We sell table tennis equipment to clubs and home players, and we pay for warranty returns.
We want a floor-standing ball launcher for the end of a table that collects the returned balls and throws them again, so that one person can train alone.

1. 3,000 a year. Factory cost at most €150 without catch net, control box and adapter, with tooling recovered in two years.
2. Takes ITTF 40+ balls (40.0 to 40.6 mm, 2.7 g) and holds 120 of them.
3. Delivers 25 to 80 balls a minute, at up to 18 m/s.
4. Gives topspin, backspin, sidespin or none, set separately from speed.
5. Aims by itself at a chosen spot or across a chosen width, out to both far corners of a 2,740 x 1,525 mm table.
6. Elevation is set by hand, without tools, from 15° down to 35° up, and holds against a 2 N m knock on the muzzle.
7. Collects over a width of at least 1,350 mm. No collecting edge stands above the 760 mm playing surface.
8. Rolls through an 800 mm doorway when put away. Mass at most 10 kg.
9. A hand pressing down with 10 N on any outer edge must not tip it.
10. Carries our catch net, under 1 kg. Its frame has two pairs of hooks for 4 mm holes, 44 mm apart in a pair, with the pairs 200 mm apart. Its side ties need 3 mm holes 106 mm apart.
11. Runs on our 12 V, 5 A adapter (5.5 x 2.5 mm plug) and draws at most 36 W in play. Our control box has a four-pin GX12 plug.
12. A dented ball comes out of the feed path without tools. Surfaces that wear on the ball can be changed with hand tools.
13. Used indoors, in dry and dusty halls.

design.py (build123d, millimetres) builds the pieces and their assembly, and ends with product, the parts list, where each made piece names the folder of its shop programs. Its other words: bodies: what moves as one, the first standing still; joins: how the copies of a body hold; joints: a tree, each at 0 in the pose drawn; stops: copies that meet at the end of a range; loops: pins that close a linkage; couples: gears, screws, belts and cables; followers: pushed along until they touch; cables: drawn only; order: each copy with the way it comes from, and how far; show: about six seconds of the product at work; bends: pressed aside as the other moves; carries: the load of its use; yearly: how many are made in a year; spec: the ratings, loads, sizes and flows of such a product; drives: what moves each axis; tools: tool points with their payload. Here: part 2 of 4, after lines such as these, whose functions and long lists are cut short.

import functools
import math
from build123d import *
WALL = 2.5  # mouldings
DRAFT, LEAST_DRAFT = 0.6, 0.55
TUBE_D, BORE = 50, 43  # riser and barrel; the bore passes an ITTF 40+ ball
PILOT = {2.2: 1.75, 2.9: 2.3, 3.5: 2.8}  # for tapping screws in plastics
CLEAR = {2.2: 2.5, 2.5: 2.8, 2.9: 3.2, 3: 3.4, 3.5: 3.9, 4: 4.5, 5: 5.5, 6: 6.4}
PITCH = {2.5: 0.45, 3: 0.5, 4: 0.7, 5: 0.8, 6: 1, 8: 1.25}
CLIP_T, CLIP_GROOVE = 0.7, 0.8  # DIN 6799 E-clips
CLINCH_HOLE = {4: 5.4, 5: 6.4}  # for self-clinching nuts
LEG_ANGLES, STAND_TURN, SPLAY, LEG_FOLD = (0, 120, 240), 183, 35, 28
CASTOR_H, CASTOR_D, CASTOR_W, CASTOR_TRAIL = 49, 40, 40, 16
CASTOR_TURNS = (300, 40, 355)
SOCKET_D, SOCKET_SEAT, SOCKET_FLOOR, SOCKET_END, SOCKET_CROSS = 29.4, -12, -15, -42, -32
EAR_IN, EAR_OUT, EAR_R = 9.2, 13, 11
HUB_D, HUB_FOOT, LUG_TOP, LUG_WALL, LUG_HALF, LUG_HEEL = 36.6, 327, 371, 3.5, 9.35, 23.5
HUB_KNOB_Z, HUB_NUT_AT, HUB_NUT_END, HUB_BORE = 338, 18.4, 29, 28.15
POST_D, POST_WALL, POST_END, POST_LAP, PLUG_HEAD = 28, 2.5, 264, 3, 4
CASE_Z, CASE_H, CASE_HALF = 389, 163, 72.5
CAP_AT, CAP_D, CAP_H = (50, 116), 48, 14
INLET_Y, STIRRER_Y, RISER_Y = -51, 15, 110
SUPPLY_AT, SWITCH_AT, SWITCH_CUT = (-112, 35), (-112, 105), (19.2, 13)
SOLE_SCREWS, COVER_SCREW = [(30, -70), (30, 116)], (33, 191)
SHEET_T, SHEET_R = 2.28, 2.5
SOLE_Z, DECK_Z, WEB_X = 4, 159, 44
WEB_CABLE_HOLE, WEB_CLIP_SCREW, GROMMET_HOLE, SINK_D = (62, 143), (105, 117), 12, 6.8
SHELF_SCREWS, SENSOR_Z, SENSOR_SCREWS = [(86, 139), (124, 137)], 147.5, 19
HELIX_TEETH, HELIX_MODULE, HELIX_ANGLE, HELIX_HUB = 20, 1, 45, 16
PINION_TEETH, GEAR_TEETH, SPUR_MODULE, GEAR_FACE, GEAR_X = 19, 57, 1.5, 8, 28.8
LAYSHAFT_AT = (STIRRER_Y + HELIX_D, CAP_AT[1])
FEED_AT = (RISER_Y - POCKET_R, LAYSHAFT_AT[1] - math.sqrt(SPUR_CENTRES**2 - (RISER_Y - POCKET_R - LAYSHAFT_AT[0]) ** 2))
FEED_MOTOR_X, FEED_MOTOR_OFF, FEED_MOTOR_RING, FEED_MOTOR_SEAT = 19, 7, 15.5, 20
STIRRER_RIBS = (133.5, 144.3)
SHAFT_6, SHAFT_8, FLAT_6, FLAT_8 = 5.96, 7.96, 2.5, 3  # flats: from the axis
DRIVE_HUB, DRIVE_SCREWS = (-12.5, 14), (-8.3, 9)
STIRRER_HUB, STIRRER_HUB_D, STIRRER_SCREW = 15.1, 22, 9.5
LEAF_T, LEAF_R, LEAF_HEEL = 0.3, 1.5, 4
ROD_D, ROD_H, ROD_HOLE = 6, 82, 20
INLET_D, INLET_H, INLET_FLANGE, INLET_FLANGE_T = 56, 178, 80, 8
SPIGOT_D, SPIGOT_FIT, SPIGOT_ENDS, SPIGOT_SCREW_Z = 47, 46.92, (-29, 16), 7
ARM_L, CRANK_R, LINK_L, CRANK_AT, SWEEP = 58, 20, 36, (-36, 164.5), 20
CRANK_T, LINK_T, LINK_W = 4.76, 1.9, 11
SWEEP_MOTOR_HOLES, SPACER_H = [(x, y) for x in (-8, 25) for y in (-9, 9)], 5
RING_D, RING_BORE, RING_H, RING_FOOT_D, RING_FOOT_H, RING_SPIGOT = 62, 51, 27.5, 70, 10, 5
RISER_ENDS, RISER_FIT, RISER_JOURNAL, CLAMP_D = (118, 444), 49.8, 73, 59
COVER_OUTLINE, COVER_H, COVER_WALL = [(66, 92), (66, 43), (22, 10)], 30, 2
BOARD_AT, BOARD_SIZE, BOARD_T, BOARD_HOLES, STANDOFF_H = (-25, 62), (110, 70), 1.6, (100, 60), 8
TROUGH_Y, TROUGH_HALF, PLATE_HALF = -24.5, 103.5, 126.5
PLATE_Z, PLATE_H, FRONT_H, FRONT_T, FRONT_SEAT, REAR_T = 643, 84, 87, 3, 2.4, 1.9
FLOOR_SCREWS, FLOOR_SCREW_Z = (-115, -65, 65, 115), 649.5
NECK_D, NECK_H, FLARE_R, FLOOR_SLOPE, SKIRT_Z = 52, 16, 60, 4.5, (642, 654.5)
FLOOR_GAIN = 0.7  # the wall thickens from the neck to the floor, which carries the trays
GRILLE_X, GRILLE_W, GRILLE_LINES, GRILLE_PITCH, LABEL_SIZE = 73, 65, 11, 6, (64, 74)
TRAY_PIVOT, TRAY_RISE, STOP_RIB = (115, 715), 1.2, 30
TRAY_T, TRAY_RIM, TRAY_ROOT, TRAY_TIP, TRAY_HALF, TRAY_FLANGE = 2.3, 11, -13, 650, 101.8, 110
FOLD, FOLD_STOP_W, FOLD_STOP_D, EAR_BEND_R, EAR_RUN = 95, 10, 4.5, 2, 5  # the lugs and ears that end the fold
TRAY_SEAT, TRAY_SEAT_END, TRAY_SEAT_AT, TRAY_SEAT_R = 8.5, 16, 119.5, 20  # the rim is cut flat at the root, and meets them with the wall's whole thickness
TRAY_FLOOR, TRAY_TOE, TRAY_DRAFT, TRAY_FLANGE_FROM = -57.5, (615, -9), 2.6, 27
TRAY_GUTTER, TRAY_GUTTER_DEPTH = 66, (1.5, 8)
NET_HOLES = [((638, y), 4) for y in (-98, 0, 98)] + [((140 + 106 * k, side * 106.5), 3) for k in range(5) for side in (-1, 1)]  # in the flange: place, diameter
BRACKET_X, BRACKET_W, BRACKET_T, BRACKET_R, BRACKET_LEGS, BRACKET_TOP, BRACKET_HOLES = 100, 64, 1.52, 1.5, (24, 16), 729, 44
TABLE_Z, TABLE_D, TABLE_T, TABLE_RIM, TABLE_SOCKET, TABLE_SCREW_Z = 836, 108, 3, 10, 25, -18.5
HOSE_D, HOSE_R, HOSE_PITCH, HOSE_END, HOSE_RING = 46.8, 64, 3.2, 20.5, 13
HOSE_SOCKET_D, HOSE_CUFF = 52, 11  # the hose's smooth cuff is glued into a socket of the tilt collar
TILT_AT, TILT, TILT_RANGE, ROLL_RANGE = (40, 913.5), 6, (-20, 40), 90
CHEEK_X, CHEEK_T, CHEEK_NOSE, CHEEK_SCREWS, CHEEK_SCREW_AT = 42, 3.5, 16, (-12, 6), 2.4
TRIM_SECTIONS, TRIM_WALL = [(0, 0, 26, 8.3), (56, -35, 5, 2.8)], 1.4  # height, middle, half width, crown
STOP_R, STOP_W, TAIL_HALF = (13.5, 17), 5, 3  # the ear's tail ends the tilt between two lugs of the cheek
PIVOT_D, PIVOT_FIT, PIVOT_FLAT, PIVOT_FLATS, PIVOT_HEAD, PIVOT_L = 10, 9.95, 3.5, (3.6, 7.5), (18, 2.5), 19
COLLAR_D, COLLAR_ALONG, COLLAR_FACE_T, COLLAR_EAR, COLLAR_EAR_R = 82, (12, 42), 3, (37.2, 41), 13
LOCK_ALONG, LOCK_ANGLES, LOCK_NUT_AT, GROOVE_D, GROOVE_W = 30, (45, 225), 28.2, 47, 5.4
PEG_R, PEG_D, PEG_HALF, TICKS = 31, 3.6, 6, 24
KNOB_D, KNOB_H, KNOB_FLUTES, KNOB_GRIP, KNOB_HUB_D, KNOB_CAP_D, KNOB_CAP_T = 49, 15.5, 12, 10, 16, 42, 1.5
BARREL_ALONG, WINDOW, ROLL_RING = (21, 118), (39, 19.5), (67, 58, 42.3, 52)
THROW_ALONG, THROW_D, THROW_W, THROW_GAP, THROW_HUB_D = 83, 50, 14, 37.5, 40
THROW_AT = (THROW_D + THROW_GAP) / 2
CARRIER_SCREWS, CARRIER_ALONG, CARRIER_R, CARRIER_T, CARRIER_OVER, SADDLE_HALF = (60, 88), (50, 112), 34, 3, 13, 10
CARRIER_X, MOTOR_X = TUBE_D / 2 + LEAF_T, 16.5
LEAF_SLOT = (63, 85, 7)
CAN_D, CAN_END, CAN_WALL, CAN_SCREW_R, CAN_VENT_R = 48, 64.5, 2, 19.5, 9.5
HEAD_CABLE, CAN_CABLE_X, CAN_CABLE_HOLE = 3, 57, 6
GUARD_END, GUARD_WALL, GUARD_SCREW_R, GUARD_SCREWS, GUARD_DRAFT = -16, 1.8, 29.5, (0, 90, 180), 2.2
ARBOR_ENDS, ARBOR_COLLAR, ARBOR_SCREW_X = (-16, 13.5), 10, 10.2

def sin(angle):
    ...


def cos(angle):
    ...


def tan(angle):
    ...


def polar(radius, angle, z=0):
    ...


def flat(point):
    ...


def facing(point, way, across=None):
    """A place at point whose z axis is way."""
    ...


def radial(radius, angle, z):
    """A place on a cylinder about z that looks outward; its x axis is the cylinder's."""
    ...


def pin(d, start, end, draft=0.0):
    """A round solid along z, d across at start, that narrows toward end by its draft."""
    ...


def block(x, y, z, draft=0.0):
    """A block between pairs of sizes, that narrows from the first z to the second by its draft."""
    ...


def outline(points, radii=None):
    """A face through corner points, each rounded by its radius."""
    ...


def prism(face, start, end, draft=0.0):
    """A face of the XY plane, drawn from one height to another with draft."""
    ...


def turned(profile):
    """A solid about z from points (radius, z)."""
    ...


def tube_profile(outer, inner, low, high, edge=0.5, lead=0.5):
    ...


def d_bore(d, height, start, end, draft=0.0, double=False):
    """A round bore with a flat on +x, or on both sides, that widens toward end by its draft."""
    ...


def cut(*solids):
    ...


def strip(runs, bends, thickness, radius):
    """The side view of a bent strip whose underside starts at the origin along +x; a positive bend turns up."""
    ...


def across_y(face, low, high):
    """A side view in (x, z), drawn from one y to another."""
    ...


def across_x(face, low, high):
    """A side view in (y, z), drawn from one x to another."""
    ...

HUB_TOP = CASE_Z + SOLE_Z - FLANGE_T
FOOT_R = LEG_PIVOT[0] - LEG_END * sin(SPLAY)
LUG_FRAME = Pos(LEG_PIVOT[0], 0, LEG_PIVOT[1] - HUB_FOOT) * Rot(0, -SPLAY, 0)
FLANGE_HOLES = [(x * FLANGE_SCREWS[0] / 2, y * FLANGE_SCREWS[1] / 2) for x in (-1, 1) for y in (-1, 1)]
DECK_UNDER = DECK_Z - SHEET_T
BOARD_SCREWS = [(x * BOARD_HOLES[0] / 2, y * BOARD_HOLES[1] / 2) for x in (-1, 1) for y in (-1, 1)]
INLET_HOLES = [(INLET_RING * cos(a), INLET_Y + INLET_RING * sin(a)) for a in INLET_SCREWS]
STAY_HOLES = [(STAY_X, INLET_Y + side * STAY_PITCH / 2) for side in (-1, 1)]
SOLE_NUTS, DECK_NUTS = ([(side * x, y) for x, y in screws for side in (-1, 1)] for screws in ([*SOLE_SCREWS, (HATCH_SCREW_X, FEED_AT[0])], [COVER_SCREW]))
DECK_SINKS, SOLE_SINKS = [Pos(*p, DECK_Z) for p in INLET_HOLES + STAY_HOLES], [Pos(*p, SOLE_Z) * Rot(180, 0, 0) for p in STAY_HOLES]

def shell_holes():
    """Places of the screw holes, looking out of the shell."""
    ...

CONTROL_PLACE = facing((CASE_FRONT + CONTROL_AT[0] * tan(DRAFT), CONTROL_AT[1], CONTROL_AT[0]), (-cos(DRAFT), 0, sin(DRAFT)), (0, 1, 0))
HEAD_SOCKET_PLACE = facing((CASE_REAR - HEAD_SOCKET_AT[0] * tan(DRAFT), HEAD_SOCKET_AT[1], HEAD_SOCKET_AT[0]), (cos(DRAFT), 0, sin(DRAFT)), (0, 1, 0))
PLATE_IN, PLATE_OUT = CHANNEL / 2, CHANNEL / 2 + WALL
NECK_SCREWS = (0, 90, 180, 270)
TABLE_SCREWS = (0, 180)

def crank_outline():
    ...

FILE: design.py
def make_crank():
    with BuildPart() as crank:
        add(prism(crank_outline(), 0, CRANK_T))
        cut(pin(6, 0, CRANK_T), radial(0, 180, CRANK_T / 2) * pin(3, 0, 7), Pos(CRANK_R, 0) * pin(3, 0, CRANK_T))
    return crank.part


LINK_HOLE = 6.1


def make_link():
    with BuildPart() as link:
        with BuildSketch():
            SlotCenterPoint((LINK_L / 2, 0), (LINK_L, 0), LINK_W)
            with Locations((0, 0), (LINK_L, 0)):
                Circle(LINK_HOLE / 2, mode=Mode.SUBTRACT)
        extrude(amount=LINK_T)
    return link.part


COVER_WELLS = [(side * COVER_SCREW[0], COVER_SCREW[1] - RISER_Y) for side in (-1, 1)]
WELL_FOOT = -(COVER_SCREW[0] - 6) * tan(DRAFT)


@functools.cache
def cover_body(inset):
    with BuildSketch() as plan:
        Polygon(*COVER_OUTLINE[::-1], *((-x, y) for x, y in COVER_OUTLINE), align=None)
        Circle(RING_FOOT_D / 2 + 0.5, mode=Mode.SUBTRACT)
        fillet(plan.vertices().group_by(Axis.Y)[0], 4.5)
        fillet(plan.vertices().filter_by(lambda v: abs(v.X) > COVER_OUTLINE[0][0] - 1), 7)
        if inset:
            offset(amount=-inset)
    with BuildPart() as cover:
        add(prism(plan.face(), 0, COVER_H - inset, 1))
        fillet(cover.faces().sort_by(Axis.Z)[-1].edges(), 3 - inset)
    return cover.solid()


def cover_wells():
    return [Pos(*p) * pin(8.6, WELL_FOOT + COVER_WALL, COVER_H + 1, -DRAFT) for p in COVER_WELLS]


def make_sweep_cover():
    with BuildPart() as cover:
        add(cover_body(0))
        cut(cover_body(COVER_WALL))
        with Locations(COVER_WELLS):
            add(pin(12.6, COVER_H - 1, WELL_FOOT, DRAFT))
            cut(pin(CLEAR[4], -1, 5))
        cut(*cover_wells())
    return cover.part


def make_driver_board():
    with BuildPart() as board:
        with BuildSketch():
            RectangleRounded(*BOARD_SIZE, 3)
            with Locations(BOARD_SCREWS):
                Circle(1.6, mode=Mode.SUBTRACT)
        extrude(amount=BOARD_T)
    return board.part


# ================================================================ trough and trays
NECK_Z = CASE_Z + INLET_H
FLOOR_X, FLOOR_Y = (0.5 - PLATE_HALF, PLATE_HALF - 0.5), (TROUGH_Y - TROUGH_HALF - INLET_Y, TROUGH_Y + TROUGH_HALF - INLET_Y)
SKIRT = (SKIRT_Z[0] - NECK_Z, SKIRT_Z[1] - NECK_Z)


def funnel(inset):
    """All that lies above the trough's underside, or above its floor."""
    gain = FLOOR_GAIN * inset / WALL
    bottom, radius = NECK_D / 2 - inset + 0.05 * bool(inset), FLARE_R + inset + gain
    centre = Vector(NECK_D / 2 + NECK_H * tan(1) + FLARE_R * cos(1) + gain, NECK_H - FLARE_R * sin(1))
    with BuildSketch(Plane.XZ) as section:
        with BuildLine():
            flare = CenterArc(centre, radius, 179, FLOOR_SLOPE - 89)
            edge = flare @ 1 + polar(120, FLOOR_SLOPE)
            Polyline(flare @ 1, edge, (edge.X, 120), (0, 120), (0, 0), (bottom, 0), flare @ 0)
        make_face()
    return Solid.revolve(section.sketch.face(), 360, Axis.Z)


def floor_screws():
    """Places of the plates' screws on the floor's two long sides, looking outward."""
    return [facing((x, y, FLOOR_SCREW_Z - NECK_Z), (0, way, 0)) for y, way in zip(FLOOR_Y, (-1, 1)) for x in FLOOR_SCREWS]


def make_trough_floor(drilled=True):
    (x0, x1), (y0, y1) = FLOOR_X, FLOOR_Y
    above, boss_z = funnel(WALL), FLOOR_SCREW_Z - NECK_Z
    stop_x = TRAY_PIVOT[0] + TRAY_ROOT * cos(TRAY_RISE) - TRAY_FLOOR * sin(TRAY_RISE) - 0.06
    stop_z = TRAY_PIVOT[1] + TRAY_ROOT * sin(TRAY_RISE) + TRAY_FLOOR * cos(TRAY_RISE) - NECK_Z
    stop_top = stop_z + 7
    with BuildPart() as floor:
        add((funnel(0) - above) & block((x0 + 1, x1 - 1), (y0 + 1, y1 - 1), (-1, 100)))
        inner = (x0 + WALL, x1 - WALL), (y0 + WALL, y1 - WALL)
        add(block(FLOOR_X, FLOOR_Y, SKIRT, DRAFT) - (block(*inner, SKIRT[::-1], DRAFT) & funnel(WALL / 2)) - (block(*inner, SKIRT, DRAFT) - funnel(WALL / 2)))
        for y, way in zip(FLOOR_Y, (1, -1)):  # bosses for the plates' screws, and stops for the trays
            for x in FLOOR_SCREWS:
                span = (x - 3.3, x + 3.3), (y + way, y + 9 * way)
                add([block(*span, (boss_z, end), 1) for end in (SKIRT[0] + 2, SKIRT[1] - 0.5)])
            for side in (-1, 1):
                root = stop_x + (stop_z - SKIRT[0]) * tan(TRAY_RISE)
                add(block((side * (root - 3.2), side * root), (y + 0.3 * way, y + 12 * way), (SKIRT[0], stop_top), TRAY_RISE) & funnel(WALL / 2))
                heel, toe = side * (root - 1.5), side * (root - STOP_RIB)
                slope = across_y(outline([(toe, SKIRT[0]), (side * root, SKIRT[0]), (side * root, stop_top), (side * (root - 3.2), stop_top), (toe, SKIRT[0] + 4)]), y - 15, y + 15)
                add([block((toe, heel), (y + k * way, y + (k + 2.6) * way), (SKIRT[0], stop_top), 1) & slope & funnel(WALL / 2) for k in (0.7, 9)])
        cut(Pos(0, STIRRER_Y - INLET_Y) * pin(ROD_HOLE, 0, SKIRT[1]))  # the stirrer's head passes without touching
        cut(*(place * pin(PILOT[3.5], 0, -10) for place in floor_screws()))
        if drilled:
            cut(*(radial(0, a, SPIGOT_SCREW_Z) * pin(3.2, 20, 28) for a in NECK_SCREWS))
    return floor.part


PLATE_HOLES = [((x, FLOOR_SCREW_Z - PLATE_Z), CLEAR[3.5], False) for x in FLOOR_SCREWS] + [((side * TRAY_PIVOT[0], TRAY_PIVOT[1] - PLATE_Z), 4.2, False) for side in (-1, 1)]
BRACKET_SCREW = TRAY_PIVOT[0] - BRACKET_X
REAR_HOLES = PLATE_HOLES + [((side * (BRACKET_X - BRACKET_SCREW), TRAY_PIVOT[1] - PLATE_Z), 3, True) for side in (-1, 1)]


def folded_rim(height):
    """How far from the middle the flat seat on a folded tray's rim passes, at a height on the plates."""
    angle = FOLD + TRAY_RISE
    return TRAY_PIVOT[0] + ((PLATE_Z + height - TRAY_PIVOT[1]) * cos(angle) - TRAY_SEAT) / sin(angle)


def make_front_plate():
    with BuildPart() as plate:
        add(prism(outline([(-PLATE_HALF, 0), (PLATE_HALF, 0), (PLATE_HALF, FRONT_H), (-PLATE_HALF, FRONT_H)], (2, 2, 0, 0)), 0, FRONT_T, 1))
        add(block((0.1 - PLATE_HALF, PLATE_HALF - 0.1), (FRONT_H - 2.6, FRONT_H - 0.1), (FRONT_T, FRONT_T + 4), 2))  # lip
        low, high = FRONT_H - 0.1 - WALL, FRONT_H - 0.1
        for side in (-1, 1):  # the folded trays' stops
            add(prism(outline([(side * (folded_rim(y) - k), y) for y, k in ((low, 0), (high, 0), (high, FOLD_STOP_W), (low, FOLD_STOP_W))]), 0, -FOLD_STOP_D, DRAFT))
        with BuildSketch(Plane.XY.offset(FRONT_T)):
            with Locations((0, PLATE_H / 2)):
                RectangleRounded(*LABEL_SIZE, 1)
            with Locations((-GRILLE_X, 46), (GRILLE_X, 46)), GridLocations(0, GRILLE_PITCH, 1, GRILLE_LINES):
                SlotOverall(GRILLE_W, 1.6)
        extrude(amount=-0.8, mode=Mode.SUBTRACT)
        cut(*(Pos(*p) * pin(d, 0, FRONT_T) for p, d, _ in PLATE_HOLES))
        cut(*(Pos(x, FLOOR_SCREW_Z - PLATE_Z) * pin(7.2, FRONT_SEAT, FRONT_T) for x in FLOOR_SCREWS))
    return plate.part


def rear_outline():
    return outline([(-PLATE_HALF, 0), (PLATE_HALF, 0), (PLATE_HALF, PLATE_H), (-PLATE_HALF, PLATE_H)], (2, 2, 2, 2))


EAR_START = PLATE_H + 0.5
REAR_EARS = [sorted(side * (folded_rim(EAR_START + EAR_BEND_R + REAR_T) - k) for k in (0, FOLD_STOP_W)) for side in (-1, 1)]


def make_rear_plate():
    with BuildPart() as plate:
        add(prism(rear_outline(), 0, REAR_T))
        ear = Pos(PLATE_H, 0) * strip((EAR_START - PLATE_H, EAR_RUN), (-90,), REAR_T, EAR_BEND_R)
        add([across_x(ear, *span) for span in REAR_EARS])  # the folded trays' stops
        cut(*(Pos(*p) * pin(d, 0, REAR_T) for p, d, _ in REAR_HOLES))
    return plate.part


BRACKET_RUNS = tuple(leg - BRACKET_R - BRACKET_T for leg in BRACKET_LEGS)
BRACKET_SCREW_AT, BRACKET_NET_AT = BRACKET_LEGS[0] - (BRACKET_TOP - TRAY_PIVOT[1]), BRACKET_LEGS[1] - 5


def make_net_bracket():
    """x runs up the rear plate and z to the rear; the catch net's frame hooks into the upper leg."""
    with BuildPart() as bracket:
        add(across_y(strip(BRACKET_RUNS, (90,), BRACKET_T, BRACKET_R), -BRACKET_W / 2, BRACKET_W / 2))
        for side in (-1, 1):
            cut(Pos(BRACKET_SCREW_AT, side * BRACKET_SCREW) * pin(4.2, 0, BRACKET_T))
            cut(facing((BRACKET_LEGS[0], side * BRACKET_HOLES / 2, BRACKET_NET_AT), (1, 0, 0)) * pin(4, 0, -BRACKET_T))
    return bracket.part


@functools.cache
def tray_form(wall):
    """The forming tool, hanging under its base plate; with a wall, the sheet's outside."""
    lift, (toe_x, toe_z), start = TRAY_T - wall, TRAY_TOE, TRAY_ROOT - 30
    fall = (toe_z - TRAY_FLOOR) / (toe_x - TRAY_ROOT)
    floor = lambda x, depth=0: TRAY_FLOOR + fall * (x - TRAY_ROOT) + lift - depth
    half = lambda z: TRAY_HALF - lift + z * tan(TRAY_DRAFT)
    top, toe = TRAY_RIM + 5, toe_x - 0.45 * lift
    end = [(toe + h, floor(toe) + h) for h in (top - floor(toe), -15)]
    side_view = outline([(start, floor(start)), (toe, floor(toe)), end[0], (start - 5, top)])
    end_view = outline([(-half(-70), -70), (half(-70), -70), (half(top), top), (-half(top), top)])
    with BuildPart() as form:
        add(across_y(side_view, -120, 120) & across_x(end_view, start - 10, TRAY_TIP))
        fillet(form.edges().filter_by(lambda e: e.center().Z < top - 1), 4 + wall)
        sections = [Wire.make_polygon([(x, -wide, floor(x, deep)), (x, wide, floor(x, deep)), (x, wide + 30, floor(x, deep) + 12), (x, -wide - 30, floor(x, deep) + 12)])
                    for x, deep in zip((start + 15, toe_x + 10), TRAY_GUTTER_DEPTH) for wide in [TRAY_GUTTER - 2.5 * deep - 0.2 * lift]]
        add(Solid.make_loft(sections, ruled=True) & across_y(outline([(start, -80), (end[1][0], -80), end[1], end[0], (start, top)]), -120, 120))  # gutter
        add(block((start - 30, TRAY_TIP + 20), (-TRAY_FLANGE - 20, TRAY_FLANGE + 20), (TRAY_RIM - wall, TRAY_RIM + 20)))
        under = form.faces().filter_by(Plane.XY).filter_by(lambda f: abs(f.center().Z - TRAY_RIM + wall) < 1e-3)[0]
        fillet(under.inner_wires()[0].edges(), 3.5 - 0.6 * wall)
    return form.solid()


TRAY_NARROW = TRAY_HALF + 0.6


def tray_trim():
    corners = [((TRAY_ROOT, TRAY_NARROW), 0), ((TRAY_FLANGE_FROM, TRAY_NARROW), 10), ((TRAY_FLANGE_FROM + 12, TRAY_FLANGE), 10), ((TRAY_TIP, TRAY_FLANGE), 12)]
    return outline(*zip(*corners, *(((x, -y), r) for (x, y), r in corners[::-1])))


def make_tray():
    with BuildPart() as tray:
        add((tray_form(TRAY_T) & prism(tray_trim(), -80, TRAY_RIM + 5)) - tray_form(0))
        with BuildSketch(Plane.XY.offset(TRAY_SEAT)), GridLocations(0, 2 * TRAY_SEAT_AT, 1, 2):  # seats for the fold's stops
            SlotCenterToCenter(2 * TRAY_SEAT_END, 2 * TRAY_SEAT_R)
        extrude(amount=TRAY_RIM - TRAY_SEAT + 1, mode=Mode.SUBTRACT)
        cut(Rot(90, 0, 0) * pin(4.2, -120, 120))
        cut(*(Pos(*p) * pin(d, TRAY_RIM - 4, TRAY_RIM + 1) for p, d in NET_HOLES))
    return tray.part


# ================================================================ head
CHEEK_HOLES = [(side * (CHEEK_X + CHEEK_SCREW_AT), y) for side in (-1, 1) for y in CHEEK_SCREWS]
PIVOT_IN_CHEEK = (TILT_AT[0] - RISER_Y, TILT_AT[1] - TABLE_Z)


def make_turntable(drilled=True):
    rim, neck = TABLE_D / 2, CLAMP_D / 2
    with BuildPart() as table:
        add(turned([(BORE / 2, 0), (HOSE_D / 2, 0), (HOSE_D / 2 + 0.2, HOSE_RING), (HOSE_D / 2 + 2.6, HOSE_RING), (HOSE_D / 2 + 2.9, 0), (rim - 0.8, 0), (rim - 0.1, -0.7), (rim, -4), (rim - 1.8, -TABLE_RIM),
                    (rim - 3.3, -TABLE_RIM), (rim - 3.5, -TABLE_T), (neck + 0.1, -TABLE_T), (neck - 0.15, -TABLE_SOCKET), (TUBE_D / 2 + 0.8, -TABLE_SOCKET), (TUBE_D / 2 + 0.33, 0.5 - TABLE_SOCKET),
                    (TUBE_D / 2 + 0.12, -TABLE_T), (BORE / 2, -TABLE_T)]))
        with PolarLocations(0, 4, 45):
            add(block((neck - 1, rim - 3), (-0.9, 0.9), (-TABLE_T, 2 - TABLE_RIM), 1))
        cut(*(Pos(*p) * pin(CLEAR[2.9], -TABLE_T, 0) for p in CHEEK_HOLES))
        if drilled:
            cut(*(radial(0, a, TABLE_SCREW_Z) * pin(4.1, 20, neck + 1) for a in TABLE_SCREWS))
    return table.part


def cheek_screws():
    return [facing((x, 0, CHEEK_SCREW_AT), (0, -1, 0)) for x in CHEEK_SCREWS]


def make_right_cheek():
    """x runs to the rear, y up from the turntable, z outward."""
    (x, y), r = PIVOT_IN_CHEEK, CHEEK_NOSE
    side_view = outline([(-29, 0), (29, 0), (x + 18, y + r), (x - r, y + r), (x - r, y - r), (-47, y - 21)], (0, 0, 20, r - 1, r - 1, 8))
    with BuildPart() as cheek:
        add(prism(side_view, 0, CHEEK_T, 1))
        add(block((-22, 18), (0, 3), (0, -8), DRAFT))  # foot
        for place in cheek_screws():
            add(place * pin(6.4, -0.1, -9))
            cut(place * pin(PILOT[2.9], 1, -7.6))
        with Locations(PIVOT_IN_CHEEK):
            for end, side in zip(TILT_RANGE, (1, -1)):  # end the tilt
                add(Rot(0, 0, -end) * block(STOP_R, (side * TAIL_HALF, side * (TAIL_HALF + STOP_W)), (0, -3.5), DRAFT))
            cut(d_bore(PIVOT_D + 0.05, PIVOT_FLAT + 0.05, 0, CHEEK_T, double=True))  # keys the pivot bolt
    return cheek.part


def mirrored(piece):
    with BuildPart() as other:
        add(piece)
        mirror(about=Plane.YZ, mode=Mode.REPLACE)
    return other.part


def make_left_cheek():
    return mirrored(make_right_cheek())


def trim_body(inset):
    """The bulge on a cheek; with an inset, the room in it, open at the foot."""
    sections = []
    for share in (-0.1, 0.8) if inset else (0, 1):
        y, x, half, crown = (a + share * (b - a) for a, b in zip(*TRIM_SECTIONS))
        half, crown, low = half - 1.8 * inset, crown - inset, -1 if inset else 0
        land = 0.3 if inset else 1
        corners = [(x - half, y, land), (x - half + 0.1, y, low), (x + half - 0.1, y, low), (x + half, y, land)] if inset else [(x - half + 0.1, y, land), (x - half, y, 0), (x + half, y, 0), (x + half - 0.1, y, land)]
        sections.append(Wire([*(Edge.make_line(a, b) for a, b in zip(corners, corners[1:])), Edge.make_three_point_arc(corners[3], (x, y, crown), corners[0])]))
    return Solid.make_loft(sections, ruled=True)


def make_right_trim():
    with BuildPart() as trim:
        add(trim_body(0))
        cut(trim_body(TRIM_WALL))
    return trim.part


def make_left_trim():
    return mirrored(make_right_trim())


def make_tilt_collar(drilled=True):
    """z runs along the barrel from the pivot, y is up."""
    (rear, front), (ear_in, ear_out), rim, r = COLLAR_ALONG, COLLAR_EAR, COLLAR_D / 2, COLLAR_EAR_R
    floor, mouth, tip = front - COLLAR_FACE_T, HOSE_END - HOSE_CUFF, STOP_R[1] + 0.5
    with BuildPart() as collar:
        add(pin(COLLAR_D, rear, front, 1))
        fillet(collar.faces().sort_by(Axis.Z)[-1].edges(), 2.5)
        add(block((-ear_out - 0.15, ear_out + 0.15), (-r - 0.2, r + 0.2), (rear, front - 3), 1))
        cut(pin(COLLAR_D - 2 * WALL, rear, floor, 1) & block((-ear_in, ear_in), (-rim, rim), (rear, floor), DRAFT))
        add([pin(TUBE_D + 6.3, floor, HOSE_END - WALL, DRAFT), pin(HOSE_SOCKET_D, HOSE_END, mouth, DRAFT)])  # the barrel's sleeve and the hose's socket
        ear = outline([(-r - 0.2, rear), (-r, -r), (r, -r), (r + 0.2, rear)], (0, r - 0.5, r - 0.5, 0))
        tail = outline([(-TAIL_HALF - 0.02, 1 - r), (0.06 - TAIL_HALF, -tip), (TAIL_HALF - 0.06, -tip), (TAIL_HALF + 0.02, 1 - r)], (0, 0.5, 0.5, 0))  # ends the tilt
        for side in (-1, 1):
            add(across_x((ear + tail).face(), -50, 50) & block((side * ear_in, side * (ear_out + 0.15)), (-20, 20), (rear, -tip), DRAFT))
        with PolarLocations(0, len(LOCK_ANGLES), LOCK_ANGLES[0]):  # nut pockets
            add([block((27, rim - 2), (y * 4, y * 6), (floor, rear + 6), DRAFT) for y in (-1, 1)])
            add(block((LOCK_NUT_AT + 4.6, LOCK_NUT_AT + 7.1), (-5, 5), (floor, rear + 6), DRAFT))
        for angle in (90, 135, 270, 315):
            add(Rot(0, 0, angle) * block((27, rim - 2), (-1, 1), (floor, rear + 6), DRAFT))
        cut(pin(TUBE_D + 0.15, HOSE_END, front, -DRAFT), pin(HOSE_D + 0.1, HOSE_END, mouth, -DRAFT))
        with BuildSketch(Plane.XY.offset(front)):  # ends the roll
            SlotArc(Edge.make_circle(PEG_R, start_angle=90 - ROLL_RANGE - PEG_HALF, end_angle=90 + ROLL_RANGE + PEG_HALF), PEG_D + 0.3)
        extrude(amount=-COLLAR_FACE_T, mode=Mode.SUBTRACT)
        with BuildSketch(Plane.XY.offset(front)), PolarLocations(36, TICKS):  # spin scale
            Rectangle(3, 1)
        extrude(amount=-0.4, mode=Mode.SUBTRACT)
        if drilled:
            cut(Rot(0, 90, 0) * pin(PIVOT_D + 0.1, -50, 50), *(radial(0, a, LOCK_ALONG) * pin(CLEAR[5], 20, rim + 1) for a in LOCK_ANGLES))
    return collar.part


PIVOT_PROFILE = [(2.4, PIVOT_L), (3, PIVOT_L - 0.6), (3, PIVOT_FLATS[1]), (PIVOT_FIT / 2 - 0.3, PIVOT_FLATS[1]), (PIVOT_FIT / 2, PIVOT_FLATS[1] - 0.3), (PIVOT_FIT / 2, 0), (PIVOT_HEAD[0] / 2, 0)]


def make_pivot_bolt():
    """Its flats key it to the cheek, so that tilting the head turns neither knob nor nut."""
    with BuildPart() as bolt:
        add(turned([(0, PIVOT_L), *PIVOT_PROFILE, (PIVOT_HEAD[0] / 2, -PIVOT_HEAD[1]), (0, -PIVOT_HEAD[1])]))
        cut(*(block((side * PIVOT_FLAT, side * PIVOT_D), (-PIVOT_D, PIVOT_D), PIVOT_FLATS) for side in (-1, 1)))
    return bolt.part


KNOB_PARTING = KNOB_H - 2


def make_tilt_knob():
    rim, seat = KNOB_D / 2, KNOB_H - KNOB_CAP_T
    with BuildPart() as knob:
        add(turned([(3.2, 0), (KNOB_HUB_D / 2, 0), (KNOB_HUB_D / 2 + 0.5, 0.5), (rim - 2, 0.5), (rim - 0.3, 2), (rim, KNOB_PARTING), (rim - 0.6, KNOB_H - 0.5), (rim - 1.6, KNOB_H), (KNOB_CAP_D / 2 + 0.1, KNOB_H), (KNOB_CAP_D / 2 + 0.05, seat - 0.5),
                    (KNOB_CAP_D / 2 - 0.1, 3), (3.2, 3)]))
        with PolarLocations(rim + 9, KNOB_FLUTES):
            cut(pin(20, KNOB_GRIP, -1, -1.5))
        with PolarLocations(0, 6):  # carry the cap
            add(block((6.2, KNOB_CAP_D / 2 + 1), (-0.9, 0.9), (3, seat), DRAFT))
        add(pin(15.5, 3, 11, 1))
        cut(prism(outline([flat(polar(5.85, a)) for a in range(0, 360, 60)]), 3, 12, -DRAFT))  # takes an M6 nut
    return knob.part


def make_knob_cap():
    with BuildPart() as cap:
        add(pin(KNOB_CAP_D, 0, KNOB_CAP_T, 2))
        fillet(cap.faces().sort_by(Axis.Z)[-1].edges(), 0.4)
    return cap.part


GROOVE = (LOCK_ALONG - GROOVE_W / 2, LOCK_ALONG + GROOVE_W / 2)
BARREL_PROFILE = tube_profile(TUBE_D, BORE, *BARREL_ALONG, 0.8, 0.8)


def make_barrel():
    with BuildPart() as barrel:
        add(turned(BARREL_PROFILE))
        cut(pin(TUBE_D + 1, *GROOVE) - pin(GROOVE_D, *GROOVE))
        for angle in (90, 270):  # the throw wheels reach in here
            with BuildSketch(Plane(radial(15, angle, THROW_ALONG))):
                RectangleRounded(*WINDOW, 4)
            extrude(amount=12, mode=Mode.SUBTRACT)
        start, end, width = LEAF_SLOT
        for angle in (0, 180):
            with BuildSketch(Plane(radial(15, angle, (start + end) / 2))):
                RectangleRounded(end - start, width, 3)
            extrude(amount=12, mode=Mode.SUBTRACT)
            cut(*(radial(0, angle, z) * pin(3, 18, TUBE_D / 2) for z in CARRIER_SCREWS))
    return barrel.part


def make_roll_ring():
    flange, step, rear, front = ROLL_RING
    with BuildPart() as ring:
        add(turned([(TUBE_D / 2 + 0.13, rear), (flange / 2, rear), (flange / 2 - 0.1, rear + 2.4), (flange / 2 - 0.9, rear + 3.2), (step / 2, rear + 3.2), (step / 2 - 0.1, front - 0.6), (step / 2 - 0.7, front), (TUBE_D / 2 + 0.24, front)]))
        for side in (-1, 1):  # the motor carriers key it
            cut(block((side * 15, side * 40), (-SADDLE_HALF - 0.2, SADDLE_HALF + 0.2), (CARRIER_ALONG[0], front + 1)))
            cut(block((side * (CARRIER_X - 0.1), side * 40), (-30, 30), (CARRIER_ALONG[0], front + 1)))
        with BuildSketch(mode=Mode.PRIVATE) as peg:  # ends the roll
            SlotArc(Edge.make_circle(PEG_R, start_angle=90 - PEG_HALF, end_angle=90 + PEG_HALF), PEG_D)
        add(prism(peg.face(), rear, rear - 2.8, 1))
        cut(block((-0.5, 0.5), (step / 2 + 1, flange / 2 + 1), (rear + 2.6, rear + 4)))  # index mark
    return ring.part


# ---- a throwing unit: z runs along the wheel's shaft to the motor, y away from the barrel, x to the rear
CARRIER_OUT, CAN_BOSS = CARRIER_X + CARRIER_T, CARRIER_X - 4.6
CAN_SCREWS = [polar(CAN_SCREW_R, a) for a in (0, 90, 180, 270)]


def motor_cup():
    return pin(29.5, MOTOR_X, CARRIER_OUT + 1, -1)


def make_motor_carrier():
    rear, front = (THROW_ALONG - along for along in CARRIER_ALONG)
    with BuildPart() as carrier:
        with BuildSketch() as plate:
            add(outline([(front, 0), (front, -THROW_AT - CARRIER_OVER), (rear, -THROW_AT - CARRIER_OVER), (rear, 0)], (0, 2, 2, 0)))
            Circle(CARRIER_R)
        add(prism(plate.face(), CARRIER_X, CARRIER_OUT, 1))
        add(pin(35, CARRIER_X, MOTOR_X - WALL, 1))
        saddle = block((front + 0.3, rear), (-THROW_AT - SADDLE_HALF, SADDLE_HALF - THROW_AT), (CARRIER_X, 20), 1) - facing((0, -THROW_AT, 0), (1, 0, 0), (0, 0, -1)) * pin(TUBE_D, -60, 60)
        add(saddle - block((THROW_ALONG - CARRIER_SCREWS[1] - LEAF_HEEL - 0.3, THROW_ALONG - LEAF_SLOT[0]), (-THROW_AT - 3.3, 3.3 - THROW_AT), (20, CARRIER_X)))  # the leaf spring lies here
        with Locations(CAN_SCREWS):
            add(pin(5.5, CARRIER_X, CAN_BOSS, 2))
            cut(pin(PILOT[2.2], CAN_BOSS, CARRIER_OUT))
        cut(motor_cup(), pin(10.1, 10, 20))  # 385 motor: 10 mm boss, two M2.5 holes 16 apart
        cut(*(Pos(x, 0) * pin(CLEAR[2.5], 10, 20) for x in (-8, 8)))
        cut(*(Pos(THROW_ALONG - along, -THROW_AT) * pin(CLEAR[2.9], 20, CARRIER_OUT) for along in CARRIER_SCREWS))
        cut(*(Pos(polar(GUARD_SCREW_R, a)) * pin(CLEAR[2.2], CARRIER_X, CARRIER_OUT) for a in GUARD_SCREWS))
    return carrier.part


def can_body(inset):
    with BuildPart() as can:
        add(pin(CAN_D - 2 * inset, CARRIER_OUT, CAN_END - inset, DRAFT))
        fillet(can.faces().sort_by(Axis.Z)[-1].edges(), 1.5 if not inset else 0.5)
    return can.solid()


def can_wells():
    return [Pos(p) * pin(4.5, CARRIER_OUT + 2, CAN_END + 1, -LEAST_DRAFT) for p in CAN_SCREWS]


def make_motor_cover(drilled=True):
    with BuildPart() as cover:
        add(can_body(0))
        cut(can_body(CAN_WALL))
        with Locations(CAN_SCREWS):
            add(pin(7.9, CAN_END - CAN_WALL, CARRIER_OUT, LEAST_DRAFT))
            cut(pin(CLEAR[2.2], CARRIER_OUT, CARRIER_OUT + 3))
        cut(*can_wells())
        with PolarLocations(CAN_VENT_R, 4):
            cut(pin(3, CAN_END - CAN_WALL - 1, CAN_END))
        if drilled:
            cut(radial(0, 45, CAN_CABLE_X) * pin(CAN_CABLE_HOLE, 18, CAN_D / 2))
    return cover.part


def guard_body(inset):
    return pin(2 * (CARRIER_R - inset), CARRIER_X, GUARD_END + inset, GUARD_DRAFT)


def guard_cores():
    """Core out the screw ribs from the closed end."""
    return [Pos(polar(GUARD_SCREW_R, a)) * pin(2.4, CARRIER_X - 7, GUARD_END - 1, -LEAST_DRAFT) for a in GUARD_SCREWS]


def make_wheel_guard():
    with BuildPart() as guard:
        add(guard_body(0) - guard_body(GUARD_WALL))
        add(block((-50, 50), (-4.6, 50), (GUARD_END - 1, CARRIER_X), 1), mode=Mode.INTERSECT)
        rib = outline([(GUARD_SCREW_R - 3, -3), (40, -3), (40, 3), (GUARD_SCREW_R - 3, 3)], (2.8, 0, 0, 2.8))
        for angle in GUARD_SCREWS:
            add(Rot(0, 0, angle) * prism(rib, GUARD_END + 1, CARRIER_X, LEAST_DRAFT) & guard_body(0.5))
            cut(Pos(polar(GUARD_SCREW_R, angle)) * pin(PILOT[2.2], CARRIER_X - 7, CARRIER_X))
        cut(*guard_cores(), pin(17, GUARD_END, GUARD_END + 3))
    return guard.part


def make_wheel_hub():
    rim, half = THROW_HUB_D / 2, THROW_W / 2
    with BuildPart() as hub:
        add(pin(2 * rim, half, -half, LEAST_DRAFT))
        cut(pin(2 * rim - 4, half, 2 - half, DRAFT) - pin(10.6, 2 - half, half, DRAFT))
        cut(d_bore(6.05, FLAT_6 + 0.05, -half, half, LEAST_DRAFT))
    return hub.part


def make_tyre():
    """Soft rubber, 30 Shore A: it gives 1.3 mm to the ball."""
    with BuildPart() as tyre:
        with BuildSketch(Plane.XY.offset(-THROW_W / 2)):
            Circle(THROW_D / 2)
            Circle(THROW_HUB_D / 2 + 0.02, mode=Mode.SUBTRACT)
        extrude(amount=THROW_W)
        fillet(tyre.edges().filter_by(GeomType.CIRCLE).group_by(SortBy.RADIUS)[-1], 1)
    return tyre.part


ARBOR_BORE = (2.36, 4)  # for the 385 motor's 2.3 mm shaft
ARBOR_PROFILE = [(0, ARBOR_ENDS[0]), (2.4, ARBOR_ENDS[0]), (3, ARBOR_ENDS[0] + 0.6), (3, THROW_W / 2), (ARBOR_COLLAR / 2, THROW_W / 2), (ARBOR_COLLAR / 2, ARBOR_ENDS[1] - 0.3), (ARBOR_COLLAR / 2 - 0.3, ARBOR_ENDS[1]), (0, ARBOR_ENDS[1])]


def make_arbor():
    with BuildPart() as arbor:
        add(turned(ARBOR_PROFILE))
        cut(pin(ARBOR_BORE[0], ARBOR_BORE[1] - 1, ARBOR_ENDS[1]), radial(0, 0, ARBOR_SCREW_X) * pin(3, 0, ARBOR_COLLAR))
        cut(block((FLAT_6, 4), (-4, 4), (ARBOR_ENDS[0], THROW_W / 2)))
    return arbor.part


# ================================================================ bought fasteners
PAN_HEADS = {2.2: (4.2, 1.8), 2.5: (5, 2.1), 2.9: (5.5, 2.4), 3: (5.6, 2.4), 3.5: (6.6, 2.9), 4: (8, 3.1)}  # across, high
NUTS = {4: (7, 3.2), 5: (8, 4.7), 6: (10, 5.2), 12: (14, 2), 16: (18, 2)}  # across flats, high
WASHER_3 = 0.5
KEYS = {3: 1.5, 4: 2, 5: 2.5}  # hexagon keys of set screws


def hexagon(flats, start, end):
    return prism(outline([flat(polar(flats / 2 / cos(30), a)) for a in range(0, 360, 60)]), start, end)


def shank(d, length, tapping=False):
    tip, point = (0.1 * d, 0.8 * d) if tapping else (0.38 * d, 0.12 * d)
    return [(0, -length), (tip, -length), (d / 2, point - length), (d / 2, 0)]


def make_pan_screw(d, length):
    """ISO 7045, or a tapping screw where d is no metric thread."""
    across, high = PAN_HEADS[d]
    with BuildPart() as screw:
        add(turned([*shank(d, length, d not in PITCH), (across / 2, 0), (across / 2, 0.45 * high), (0.43 * across, 0.78 * high), (0.3 * across, high), (0, high)]))
        with PolarLocations(0, 2, angular_range=180):
            cut(block((-0.26 * across, 0.26 * across), (-0.11 * d, 0.11 * d), (high, 0.4 * high)))
    return screw.part


def make_cap_screw(d, length):
    """ISO 4762."""
    across = 1.5 * d + 1
    with BuildPart() as screw:
        add(turned([*shank(d, length), (across / 2, 0), (across / 2, 0.9 * d), (across / 2 - 0.1 * d, d), (0, d)]))
        cut(hexagon(d - 1, 0.45 * d, d))
    return screw.part


def make_sunk_screw(d, length):
    """ISO 10642."""
    with BuildPart() as screw:
        add(turned([*shank(d, length)[:3], (d / 2, -0.62 * d), (1.12 * d, 0), (0, 0)]))
        cut(hexagon(d - 1, -0.44 * d, 0))
    return screw.part


def make_set_screw(d, length):
    """ISO 4026."""
    with BuildPart() as screw:
        add(turned([*shank(d, length), (0, 0)]))
        cut(hexagon(KEYS[d], -0.39 * length, 0))
    return screw.part

def make_dowel(d, length):
    """ISO 2338."""
    with BuildPart() as dowel:
        add(pin(d, 0, length))
        chamfer(dowel.edges().filter_by(GeomType.CIRCLE), 0.1 * d)
    return dowel.part


def make_nut(d, nylon=0):
    flats, high = NUTS[d]
    with BuildPart() as nut:
        add(hexagon(flats, 0, high) & turned(tube_profile(1.2 * flats, 1, 0, high, min(0.1 * flats, 0.4 * high), 0.1)))
        if nylon:
            add(pin(0.94 * flats, high, high + nylon, 16))
        cut(pin(d, 0, high + nylon))
    return nut.part


def make_ring(outer, inner, high):
    """A washer, spacer, standoff or cuff."""
    with BuildPart() as ring:
        with BuildSketch():
            Circle(outer / 2)
            Circle(inner / 2, mode=Mode.SUBTRACT)
        extrude(amount=high)
    return ring.part


def make_insert():
    with BuildPart() as insert:
        add(pin(4, 0, -4) - pin(3, 0, -4))
    return insert.part


def make_clinch_nut(d, across):
    with BuildPart() as nut:
        add(turned([(d / 2, -0.9), (CLINCH_HOLE[d] / 2, -0.9), (CLINCH_HOLE[d] / 2, 0), (across / 2, 0), (across / 2, 2), (d / 2, 2)]))
    return nut.part


def make_e_clip(groove):
    """DIN 6799; it opens toward +x."""
    with BuildPart() as clip:
        with BuildSketch():
            Circle(groove + 0.5)
            Circle(groove / 2, mode=Mode.SUBTRACT)
            Polygon((0, -0.42 * groove), (2 * groove, -0.7 * groove), (2 * groove, 0.7 * groove), (0, 0.42 * groove), align=None, mode=Mode.SUBTRACT)
        extrude(amount=CLIP_T)
    return clip.part


def make_bush(bore, outer, length, flange, flange_t):
    with BuildPart() as bush:
        end = flange_t - length
        add(turned([(bore / 2, end), (outer / 2 - 0.2, end), (outer / 2, end + 0.3), (outer / 2, 0), (flange / 2, 0), (flange / 2, flange_t), (bore / 2 + 0.2, flange_t), (bore / 2, flange_t - 0.2)]))
    return bush.part


def make_thumb_screw(d, length, head, disc, high):
    with BuildPart() as screw:
        add(turned([*shank(d, length), (d, 0), (d, high - disc), (head / 2 - 0.4, high - disc), (head / 2, high - disc + 0.4), (head / 2, high - 0.4), (head / 2 - 0.4, high), (0, high)]))
        with PolarLocations(head / 2, 2 * head):  # knurl
            cut(Rot(0, 0, 45) * block((-0.3, 0.3), (-0.3, 0.3), (high - disc, high)))
    return screw.part


def make_star_knob():
    """DIN 6336, 32 across."""
    with BuildPart() as knob:
        with BuildSketch(Plane.XY.offset(10)) as star:
            Circle(16)
            with PolarLocations(18, 7):
                Circle(4.8, mode=Mode.SUBTRACT)
            fillet(star.vertices(), 2)
        extrude(amount=11)
        with Locations((0, 0, -8)):
            Sphere(29, mode=Mode.INTERSECT)
        add(pin(12, 0, 10))
        cut(pin(7, 0, 13))
    return knob.part


def make_star_knob_stud():
    with BuildPart() as stud:
        add(turned([*shank(6, 20), (3.5, 0), (3.5, 13), (0, 13)]))
    return stud.part


def make_grommet(hole, bore, panel):
    """The push-in kind, whose inner lip is the smaller."""
    lip, inner = hole / 6, 1
    with BuildPart() as grommet:
        add([pin(hole + 2 * lip, 0, lip), pin(hole + 2 * inner, -panel, -panel - inner), pin(hole, 0, -panel)])
        cut(pin(bore, lip, -panel - inner))
        fillet(grommet.edges().group_by(Axis.Z)[0] + grommet.edges().group_by(Axis.Z)[-1], 0.3 * inner)
    return grommet.part


def make_post_plug():
    bore = POST_D - 2 * POST_WALL
    with BuildPart() as plug:
        add(pin(POST_D, 0, PLUG_HEAD))
        fillet(plug.faces().sort_by(Axis.Z)[-1].edges(), 1.6)
        add([pin(bore - 2.4, 0, -13), *(pin(bore + 0.08, -2.8 * k, 0.9 - 2.8 * k) for k in range(1, 5))])
        cut(pin(bore - 5.6, 0, -13))
    return plug.part


CLIP_SCREW, CLIP_LEGS = 9.5, 2.6


def make_cable_clip(d):
    """A P-clip: the cable runs along y, the screw is at +x."""
    loop, screw = d / 2 + 1.2, CLIP_SCREW + (d - HEAD_CABLE) / 2
    with BuildPart() as clip:
        add(across_y(Pos(0, loop) * Face(Wire.make_circle(loop)), -5, 5))
        add(prism(outline([(0, -5), (screw + 5, -5), (screw + 5, 5), (0, 5)], (0, 4, 4, 0)), 0, CLIP_LEGS))
        cut(across_y(Pos(0, loop) * Face(Wire.make_circle(d / 2)), -5, 5), block((0, screw + 6), (-5, 5), (1.2, 1.4)), Pos(screw, 0) * pin(4.4, 0, 3))
    return clip.part


def make_cable_tie():
    """Drawn tight round a head cable and cropped."""
    with BuildPart() as tie:
        add([pin(HEAD_CABLE + 2, 0, -2.5), block((-2, 2), (HEAD_CABLE / 2, HEAD_CABLE / 2 + 3.5), (0, -3.5))])
        cut(pin(HEAD_CABLE, 0, -2.5))
    return tie.part


# ================================================================ bought units
CASTOR_AXLE = facing((CASTOR_TRAIL, 0, CASTOR_D / 2 - CASTOR_H), (0, 1, 0))
CASTOR_GAP = 14


def make_castor_stem():
    with BuildPart() as stem:
        add(turned([(0, -21), (3.5, -21), (3.5, 0), (4, 0), (4, 14), (3, 15), (0, 15)]))
        add(hexagon(13, -3, 0))
    return stem.part


def make_castor_hood():
    axle = CASTOR_AXLE.position
    with BuildPart() as hood:
        with BuildSketch(Plane.XZ), Locations((axle.X, axle.Z)):
            Circle(CASTOR_D / 2 + 3)
            Rectangle(3 * CASTOR_D, 3 * CASTOR_D, rotation=12, align=(Align.CENTER, Align.MAX), mode=Mode.SUBTRACT)
        extrude(amount=CASTOR_W / 2 - 0.5, both=True)
        fillet(hood.edges().filter_by(GeomType.CIRCLE), 1.5)
        add(pin(CASTOR_GAP + 3, -3.2, -23.2))
        add(across_y(outline([(27, -15), (31, -6), (41, -4), (41, -6.5), (34, -9), (32, -18)], (0, 4, 0, 0, 2, 0)), -6, 6))  # brake lever
        add(CASTOR_AXLE * pin(24, -CASTOR_GAP / 2, CASTOR_GAP / 2))
        cut(*(CASTOR_AXLE * pin(CASTOR_D + 2, side * CASTOR_GAP / 2, side * CASTOR_W / 2) for side in (-1, 1)))
        add(CASTOR_AXLE * pin(6, -16, 16))
        cut(pin(7.2, 0, -21.2))
    return hood.part


def make_castor_wheel():
    inner, outer = CASTOR_GAP / 2 + 0.3, CASTOR_W / 2
    with BuildPart() as wheel:
        add(pin(CASTOR_D, inner, outer))
        fillet(wheel.edges().filter_by(GeomType.CIRCLE), 2.5)
        cut(pin(6.2, 0, 16.1))
    return wheel.part


THROW_MOTOR_HOLES, THROW_MOTOR_TAGS = [(-8, 0), (8, 0)], (9, -42.8)


def make_throw_motor():
    """Size 385."""
    with BuildPart() as motor:
        add(pin(27.7, 0, -32.3))
        fillet(motor.faces().sort_by(Axis.Z)[-1].edges(), 0.9)
        add([pin(26.7, -32.3, -37.8), pin(10, -40.3, 2)])
        with GridLocations(2 * THROW_MOTOR_TAGS[0], 0, 2, 1):
            add(block((-0.2, 0.2), (-1.4, 1.4), (-37.8, THROW_MOTOR_TAGS[1])))
        cut(pin(2.34, -3, 2), *(Pos(*p) * pin(2.5, 0, -3) for p in THROW_MOTOR_HOLES))
    return motor.part


def make_throw_motor_shaft():
    with BuildPart() as rod:
        add(pin(2.3, -2.9, 12))
        chamfer(rod.edges().group_by(Axis.Z)[-1], 0.2)
    return rod.part


FEED_MOTOR_HOLES = [(FEED_MOTOR_OFF + FEED_MOTOR_RING * cos(a), FEED_MOTOR_RING * sin(a)) for a in range(30, 360, 60)]


def make_feed_motor():
    """37 mm spur gear motor; its middle lies at +x of the shaft."""
    with BuildPart() as motor:
        with Locations((FEED_MOTOR_OFF, 0)):
            add([pin(37, 0, -24), pin(34.5, -24, -54.8)])
            fillet(motor.edges().group_by(Axis.Z)[0], 2)
            add([pin(10, -54.8, -57.3), *(block((-1.5, 1.5), (y - 0.25, y + 0.25), (-54.8, -60.8)) for y in (-11, 11))])
        add(pin(12, 0, 6))
        cut(pin(6.06, -6, 6), *(Pos(*p) * pin(3, 0, -3) for p in FEED_MOTOR_HOLES))
    return motor.part


def motor_shaft(start, end, flat_length):
    with BuildPart() as rod:
        add(pin(6, start, end))
        chamfer(rod.edges().group_by(Axis.Z)[-1], 0.4)
        cut(block((FLAT_6, 4), (-4, 4), (end - flat_length, end)))
    return rod.part


def make_feed_motor_shaft():
    return motor_shaft(-5.9, 21, 12)


def make_sweep_motor():
    """46 x 32 worm gear motor; its motor and encoder lie at +x of the shaft."""
    can = facing((31.5, 0, -12.5), (1, 0, 0), (0, 1, 0))
    with BuildPart() as motor:
        add(prism(outline([(-14.5, -16), (31.5, -16), (31.5, 16), (-14.5, 16)], (3, 3, 3, 3)), -25, 0))
        add([pin(10, 0, 0.8), can * pin(24.4, 0, 31), can * pin(9.8, 31, 33.4)])
        add([can * pin(24.4, 33.4, 35), can * pin(13, 35, 40), can * block((7.5, 12), (-7, 7), (35, 41))])  # the encoder's board, magnet and six-pin socket
        cut(pin(6.1, -25, 1), *(Pos(*p) * pin(3, 0, -5) for p in SWEEP_MOTOR_HOLES))
    return motor.part


def make_sweep_motor_shaft():
    return motor_shaft(-25, 14, 11)


SENSOR_T = 3


def make_hall_switch():
    """Its element lies in the middle: the magnet gives it 30 mT at one end of the sweep, once in a turn of the crank, and 1 mT at the centre."""
    with BuildPart() as switch:
        with BuildSketch():
            RectangleRounded(25.5, 11, 1.5)
            with GridLocations(SENSOR_SCREWS, 0, 2, 1):
                Circle(1.6, mode=Mode.SUBTRACT)
        extrude(amount=SENSOR_T)
    return switch.part


def make_magnet():
    with BuildPart() as magnet:
        add(pin(6, 0, 3))
        chamfer(magnet.edges().filter_by(GeomType.CIRCLE), 0.15)
    return magnet.part


def make_control_socket():
    """GX12 with four pins; the panel's back lies on z = 0."""
    with BuildPart() as socket:
        add(turned([(0, -6.5), (6, -6.5), (6, -2), (7.5, -2), (7.5, 0), (6, 0), (6, 9.1), (5.6, 9.5), (4.8, 9.5), (4.8, 1), (0, 1)]))
        with PolarLocations(2.7, 4, 45):
            add(pin(1, -10, 7.5))
    return socket.part


def make_head_socket():
    """GX16 with four pins; the panel's back lies on z = 0."""
    with BuildPart() as socket:
        add(turned([(0, -7.5), (8, -7.5), (8, -2.5), (9.5, -2.5), (9.5, 0), (8, 0), (8, 11.1), (7.6, 11.5), (6.6, 11.5), (6.6, 1), (0, 1)]))
        with PolarLocations(3.8, 4, 45):
            add(pin(1.5, -12, 9.5))
    return socket.part


def make_head_plug():
    """GX16, as it sits on its socket; the screwed ring is drawn in one with it."""
    with BuildPart() as plug:
        add(turned([(0, 1), (6.45, 1), (6.45, 11.7), (8, 11.7), (8, 4.7), (9.5, 4.7), (9.5, 15.1), (8.5, 15.1), (8.5, 29), (5.5, 32), (5.5, 40), (0, 40)]))
        add(block((-8.5, 8.5), (-2.5, 2.5), (34, 39)))  # cable clamp
        cut(pin(7, 16, 40))
        with PolarLocations(3.8, 4, 45):
            cut(pin(1.56, 1, 11))
    return plug.part


def make_dust_cap():
    with BuildPart() as cap:
        add(turned([(6, 0), (7, 0), (7.5, 0.5), (7.5, 5.5), (7, 6), (0, 6), (0, 4.8), (6, 4.8)]))
    return cap.part


def make_supply_socket():
    """For a 5.5 x 2.5 barrel plug."""
    with BuildPart() as socket:
        add(turned([(0, -14), (6, -14), (6, 0), (6.9, 0), (6.9, 1.5), (6.4, 2), (3.15, 2), (3.15, -8), (1.2, -8), (1.2, 1), (0, 1)]))
        with GridLocations(0, 4, 1, 3):
            add(block((-1.1, 1.1), (-0.2, 0.2), (-14, -18.5)))
    return socket.part


def make_rocker_switch():
    with BuildPart() as switch:
        add([block((-9.5, 9.5), (-6.35, 6.35), (-11, 0)), block((-10.5, 10.5), (-7.5, 7.5), (0, 2))])
        add(across_y(outline([(-8.3, 2), (8.3, 2), (8.3, 5.1), (0, 3.3), (-8.3, 3.1)]), -5, 5))
        with GridLocations(7, 0, 2, 1):
            add(block((-0.4, 0.4), (-2.4, 2.4), (-11, -17.1)))
    return switch.part


def make_hose():
    """Ribbed hose as it lies between the turntable and its cuff in the tilt collar."""
    reach, rise, end = RISER_Y - TILT_AT[0], TILT_AT[1] - TABLE_Z, HOSE_END - HOSE_CUFF
    corners = (0, 0), (0, rise - reach * tan(TILT)), (-reach - end * cos(TILT), rise + end * sin(TILT))
    with BuildPart() as hose:
        with BuildLine(Plane.YZ) as path:
            FilletPolyline(*corners, radius=HOSE_R)
        with BuildSketch():
            Circle(HOSE_D / 2 - 0.8)
            Circle(BORE / 2, mode=Mode.SUBTRACT)
        sweep()
        line = path.wire()
        shares = [(k + 0.5) * HOSE_PITCH / line.length for k in range(int(line.length / HOSE_PITCH))]
        rib = turned([(HOSE_D / 2 - 1.2, -0.9), (HOSE_D / 2, -0.45), (HOSE_D / 2, 0.45), (HOSE_D / 2 - 1.2, 0.9)])
        add([facing(line @ share, line % share, (1, 0, 0)) * rib for share in shares])
    return hose.part


# ================================================================ where everything stands
def mirror_place(place):
    """The like of a place on the left of the robot."""
    plane = Plane(place)
    return facing(*((-v.X, v.Y, v.Z) for v in (plane.origin, plane.z_dir, plane.x_dir)))


def up(distance):
    return Pos(0, 0, distance)


def spin(angle):
    return Rot(0, 0, angle)


FLIP, SIDES = Rot(180, 0, 0), (1, -1)

# stand
HUB = up(HUB_FOOT) * spin(STAND_TURN)
HUB_CLAMP = HUB * radial(0, 180, HUB_KNOB_Z - HUB_FOOT)
LEGS = [HUB * spin(angle) * LUG_FRAME for angle in LEG_ANGLES]
FEET = [spin(STAND_TURN + angle) * Pos(FOOT_R, 0, CASTOR_H) for angle in LEG_ANGLES]
CASTORS = [Pos(foot.position) * spin(turn) for foot, turn in zip(FEET, CASTOR_TURNS)]
CASTOR_WHEELS = [castor * CASTOR_AXLE * side for castor in CASTORS for side in (Pos(), FLIP)]
SOCKET_HALF = SOCKET_D / 2 - (SOCKET_CROSS - SOCKET_END) * tan(LEAST_DRAFT)
SOCKET_BOLTS, SOCKET_NUTS = ([leg * Rot(side * 90, 0, 0) * up(EAR_OUT + 0.02) for leg in LEGS] for side in SIDES)
LEG_BOLTS, LEG_NUTS = ([leg * up(SOCKET_CROSS) * Rot(side * 90, 0, 0) * up(SOCKET_HALF) for leg in LEGS] for side in SIDES)
FLANGE_BOLTS = [Pos(*p, HUB_TOP) * FLIP for p in FLANGE_HOLES]

# case
CASE = up(CASE_Z)
RIGHT, LEFT = CASE * Plane.YZ.location, CASE * spin(180) * Plane.YZ.location
WEB_OUT = WEB_X + SHEET_T
CLINCH_NUTS = [CASE * Pos(*p, SOLE_Z + SHEET_T) for p in FLANGE_HOLES]
CASE_NUTS = [CASE * Pos(*p, SOLE_Z + SHEET_T) for p in SOLE_NUTS] + [CASE * Pos(*p, DECK_UNDER) * FLIP for p in DECK_NUTS] + [RIGHT * Pos(*WEB_CLIP_SCREW, WEB_X) * FLIP]
BRACKET_NUTS = [RIGHT * Pos(*p, WEB_X - SHEET_T) * FLIP for p in SHELF_SCREWS]
WEB_CLIP_BOLT = RIGHT * Pos(*WEB_CLIP_SCREW, WEB_OUT + CLIP_LEGS)
WEB_CLIP = WEB_CLIP_BOLT * spin(-90) * Pos(-CLIP_SCREW - HEAD_CABLE / 2, 0, -CLIP_LEGS)
SHELL_SCREWS = [side(RIGHT * place) for side in (Location, mirror_place) for place in shell_holes()[:len(SOLE_SCREWS)]]
COVER = CASE * Pos(0, RISER_Y, CASE_H)
COVER_SCREWS = [COVER * Pos(*p, WELL_FOOT + COVER_WALL) for p in COVER_WELLS]
WEB_GROMMET = RIGHT * Pos(*WEB_CABLE_HOLE, WEB_OUT)
CONTROL, HEAD_SOCKET = mirror_place(RIGHT * CONTROL_PLACE), RIGHT * HEAD_SOCKET_PLACE * up(-WALL)
STAYS = [CASE * Pos(*p, SOLE_Z + SHEET_T) for p in STAY_HOLES]
INLET_BOLTS, STAY_BOLTS = ([CASE * sink * up(-0.04) for sink in sinks] for sinks in (DECK_SINKS[:len(INLET_HOLES)], DECK_SINKS[len(INLET_HOLES):] + SOLE_SINKS))
SUPPLY, SWITCH = (RIGHT * Pos(*p, CASE_HALF) for p in (SUPPLY_AT, SWITCH_AT))
BOARD = RIGHT * Pos(*BOARD_AT, WEB_X + STANDOFF_H)
STANDOFFS, BOARD_BOLTS = ([BOARD * Pos(*p, z) for p in BOARD_SCREWS] for z in (-STANDOFF_H, BOARD_T))
BRACKET_BOLTS = [RIGHT * Pos(*p, WEB_OUT) for p in SHELF_SCREWS]
SENSOR = RIGHT * Pos(RISER_Y, SENSOR_Z, WEB_X - SHEET_T) * FLIP
SENSOR_BOLTS = [SENSOR * Pos(side * SENSOR_SCREWS / 2, 0, SENSOR_T) for side in SIDES]

# feeder: the layshaft's flat looks up, and the gears' teeth fall into each other's gaps
MESH_LINE = math.degrees(math.atan2(FEED_AT[1] - LAYSHAFT_AT[1], FEED_AT[0] - LAYSHAFT_AT[0]))
LAY = RIGHT * Pos(*LAYSHAFT_AT) * spin(90)
FEED = RIGHT * Pos(*FEED_AT) * spin(MESH_LINE + 180 + 180 / GEAR_TEETH - (90 - MESH_LINE) * PINION_TEETH / GEAR_TEETH)
STIR = CASE * Pos(0, STIRRER_Y) * spin(180 / HELIX_TEETH)
FEED_MOTOR = RIGHT * Pos(*LAYSHAFT_AT, -FEED_MOTOR_X)
FEED_MOTOR_BOLTS = [FEED_MOTOR * Pos(*p, WALL) for p in FEED_MOTOR_HOLES[1::2]]
SMALL_BUSHES = [FEED * up(-PLATE_IN), LAY * up(27), STIR * up(STIRRER_RIBS[0] - WALL / 2) * FLIP, STIR * up(STIRRER_RIBS[1] + WALL / 2)]
LARGE_BUSH = FEED * up(PLATE_IN) * FLIP
GEAR_SCREWS = [LAY * radial(FLAT_6 + 5, 0, z) for z in DRIVE_SCREWS]
STIRRER_BOLT = STIR * radial(FLAT_6 + 8, 0, CAP_AT[1] + STIRRER_SCREW)
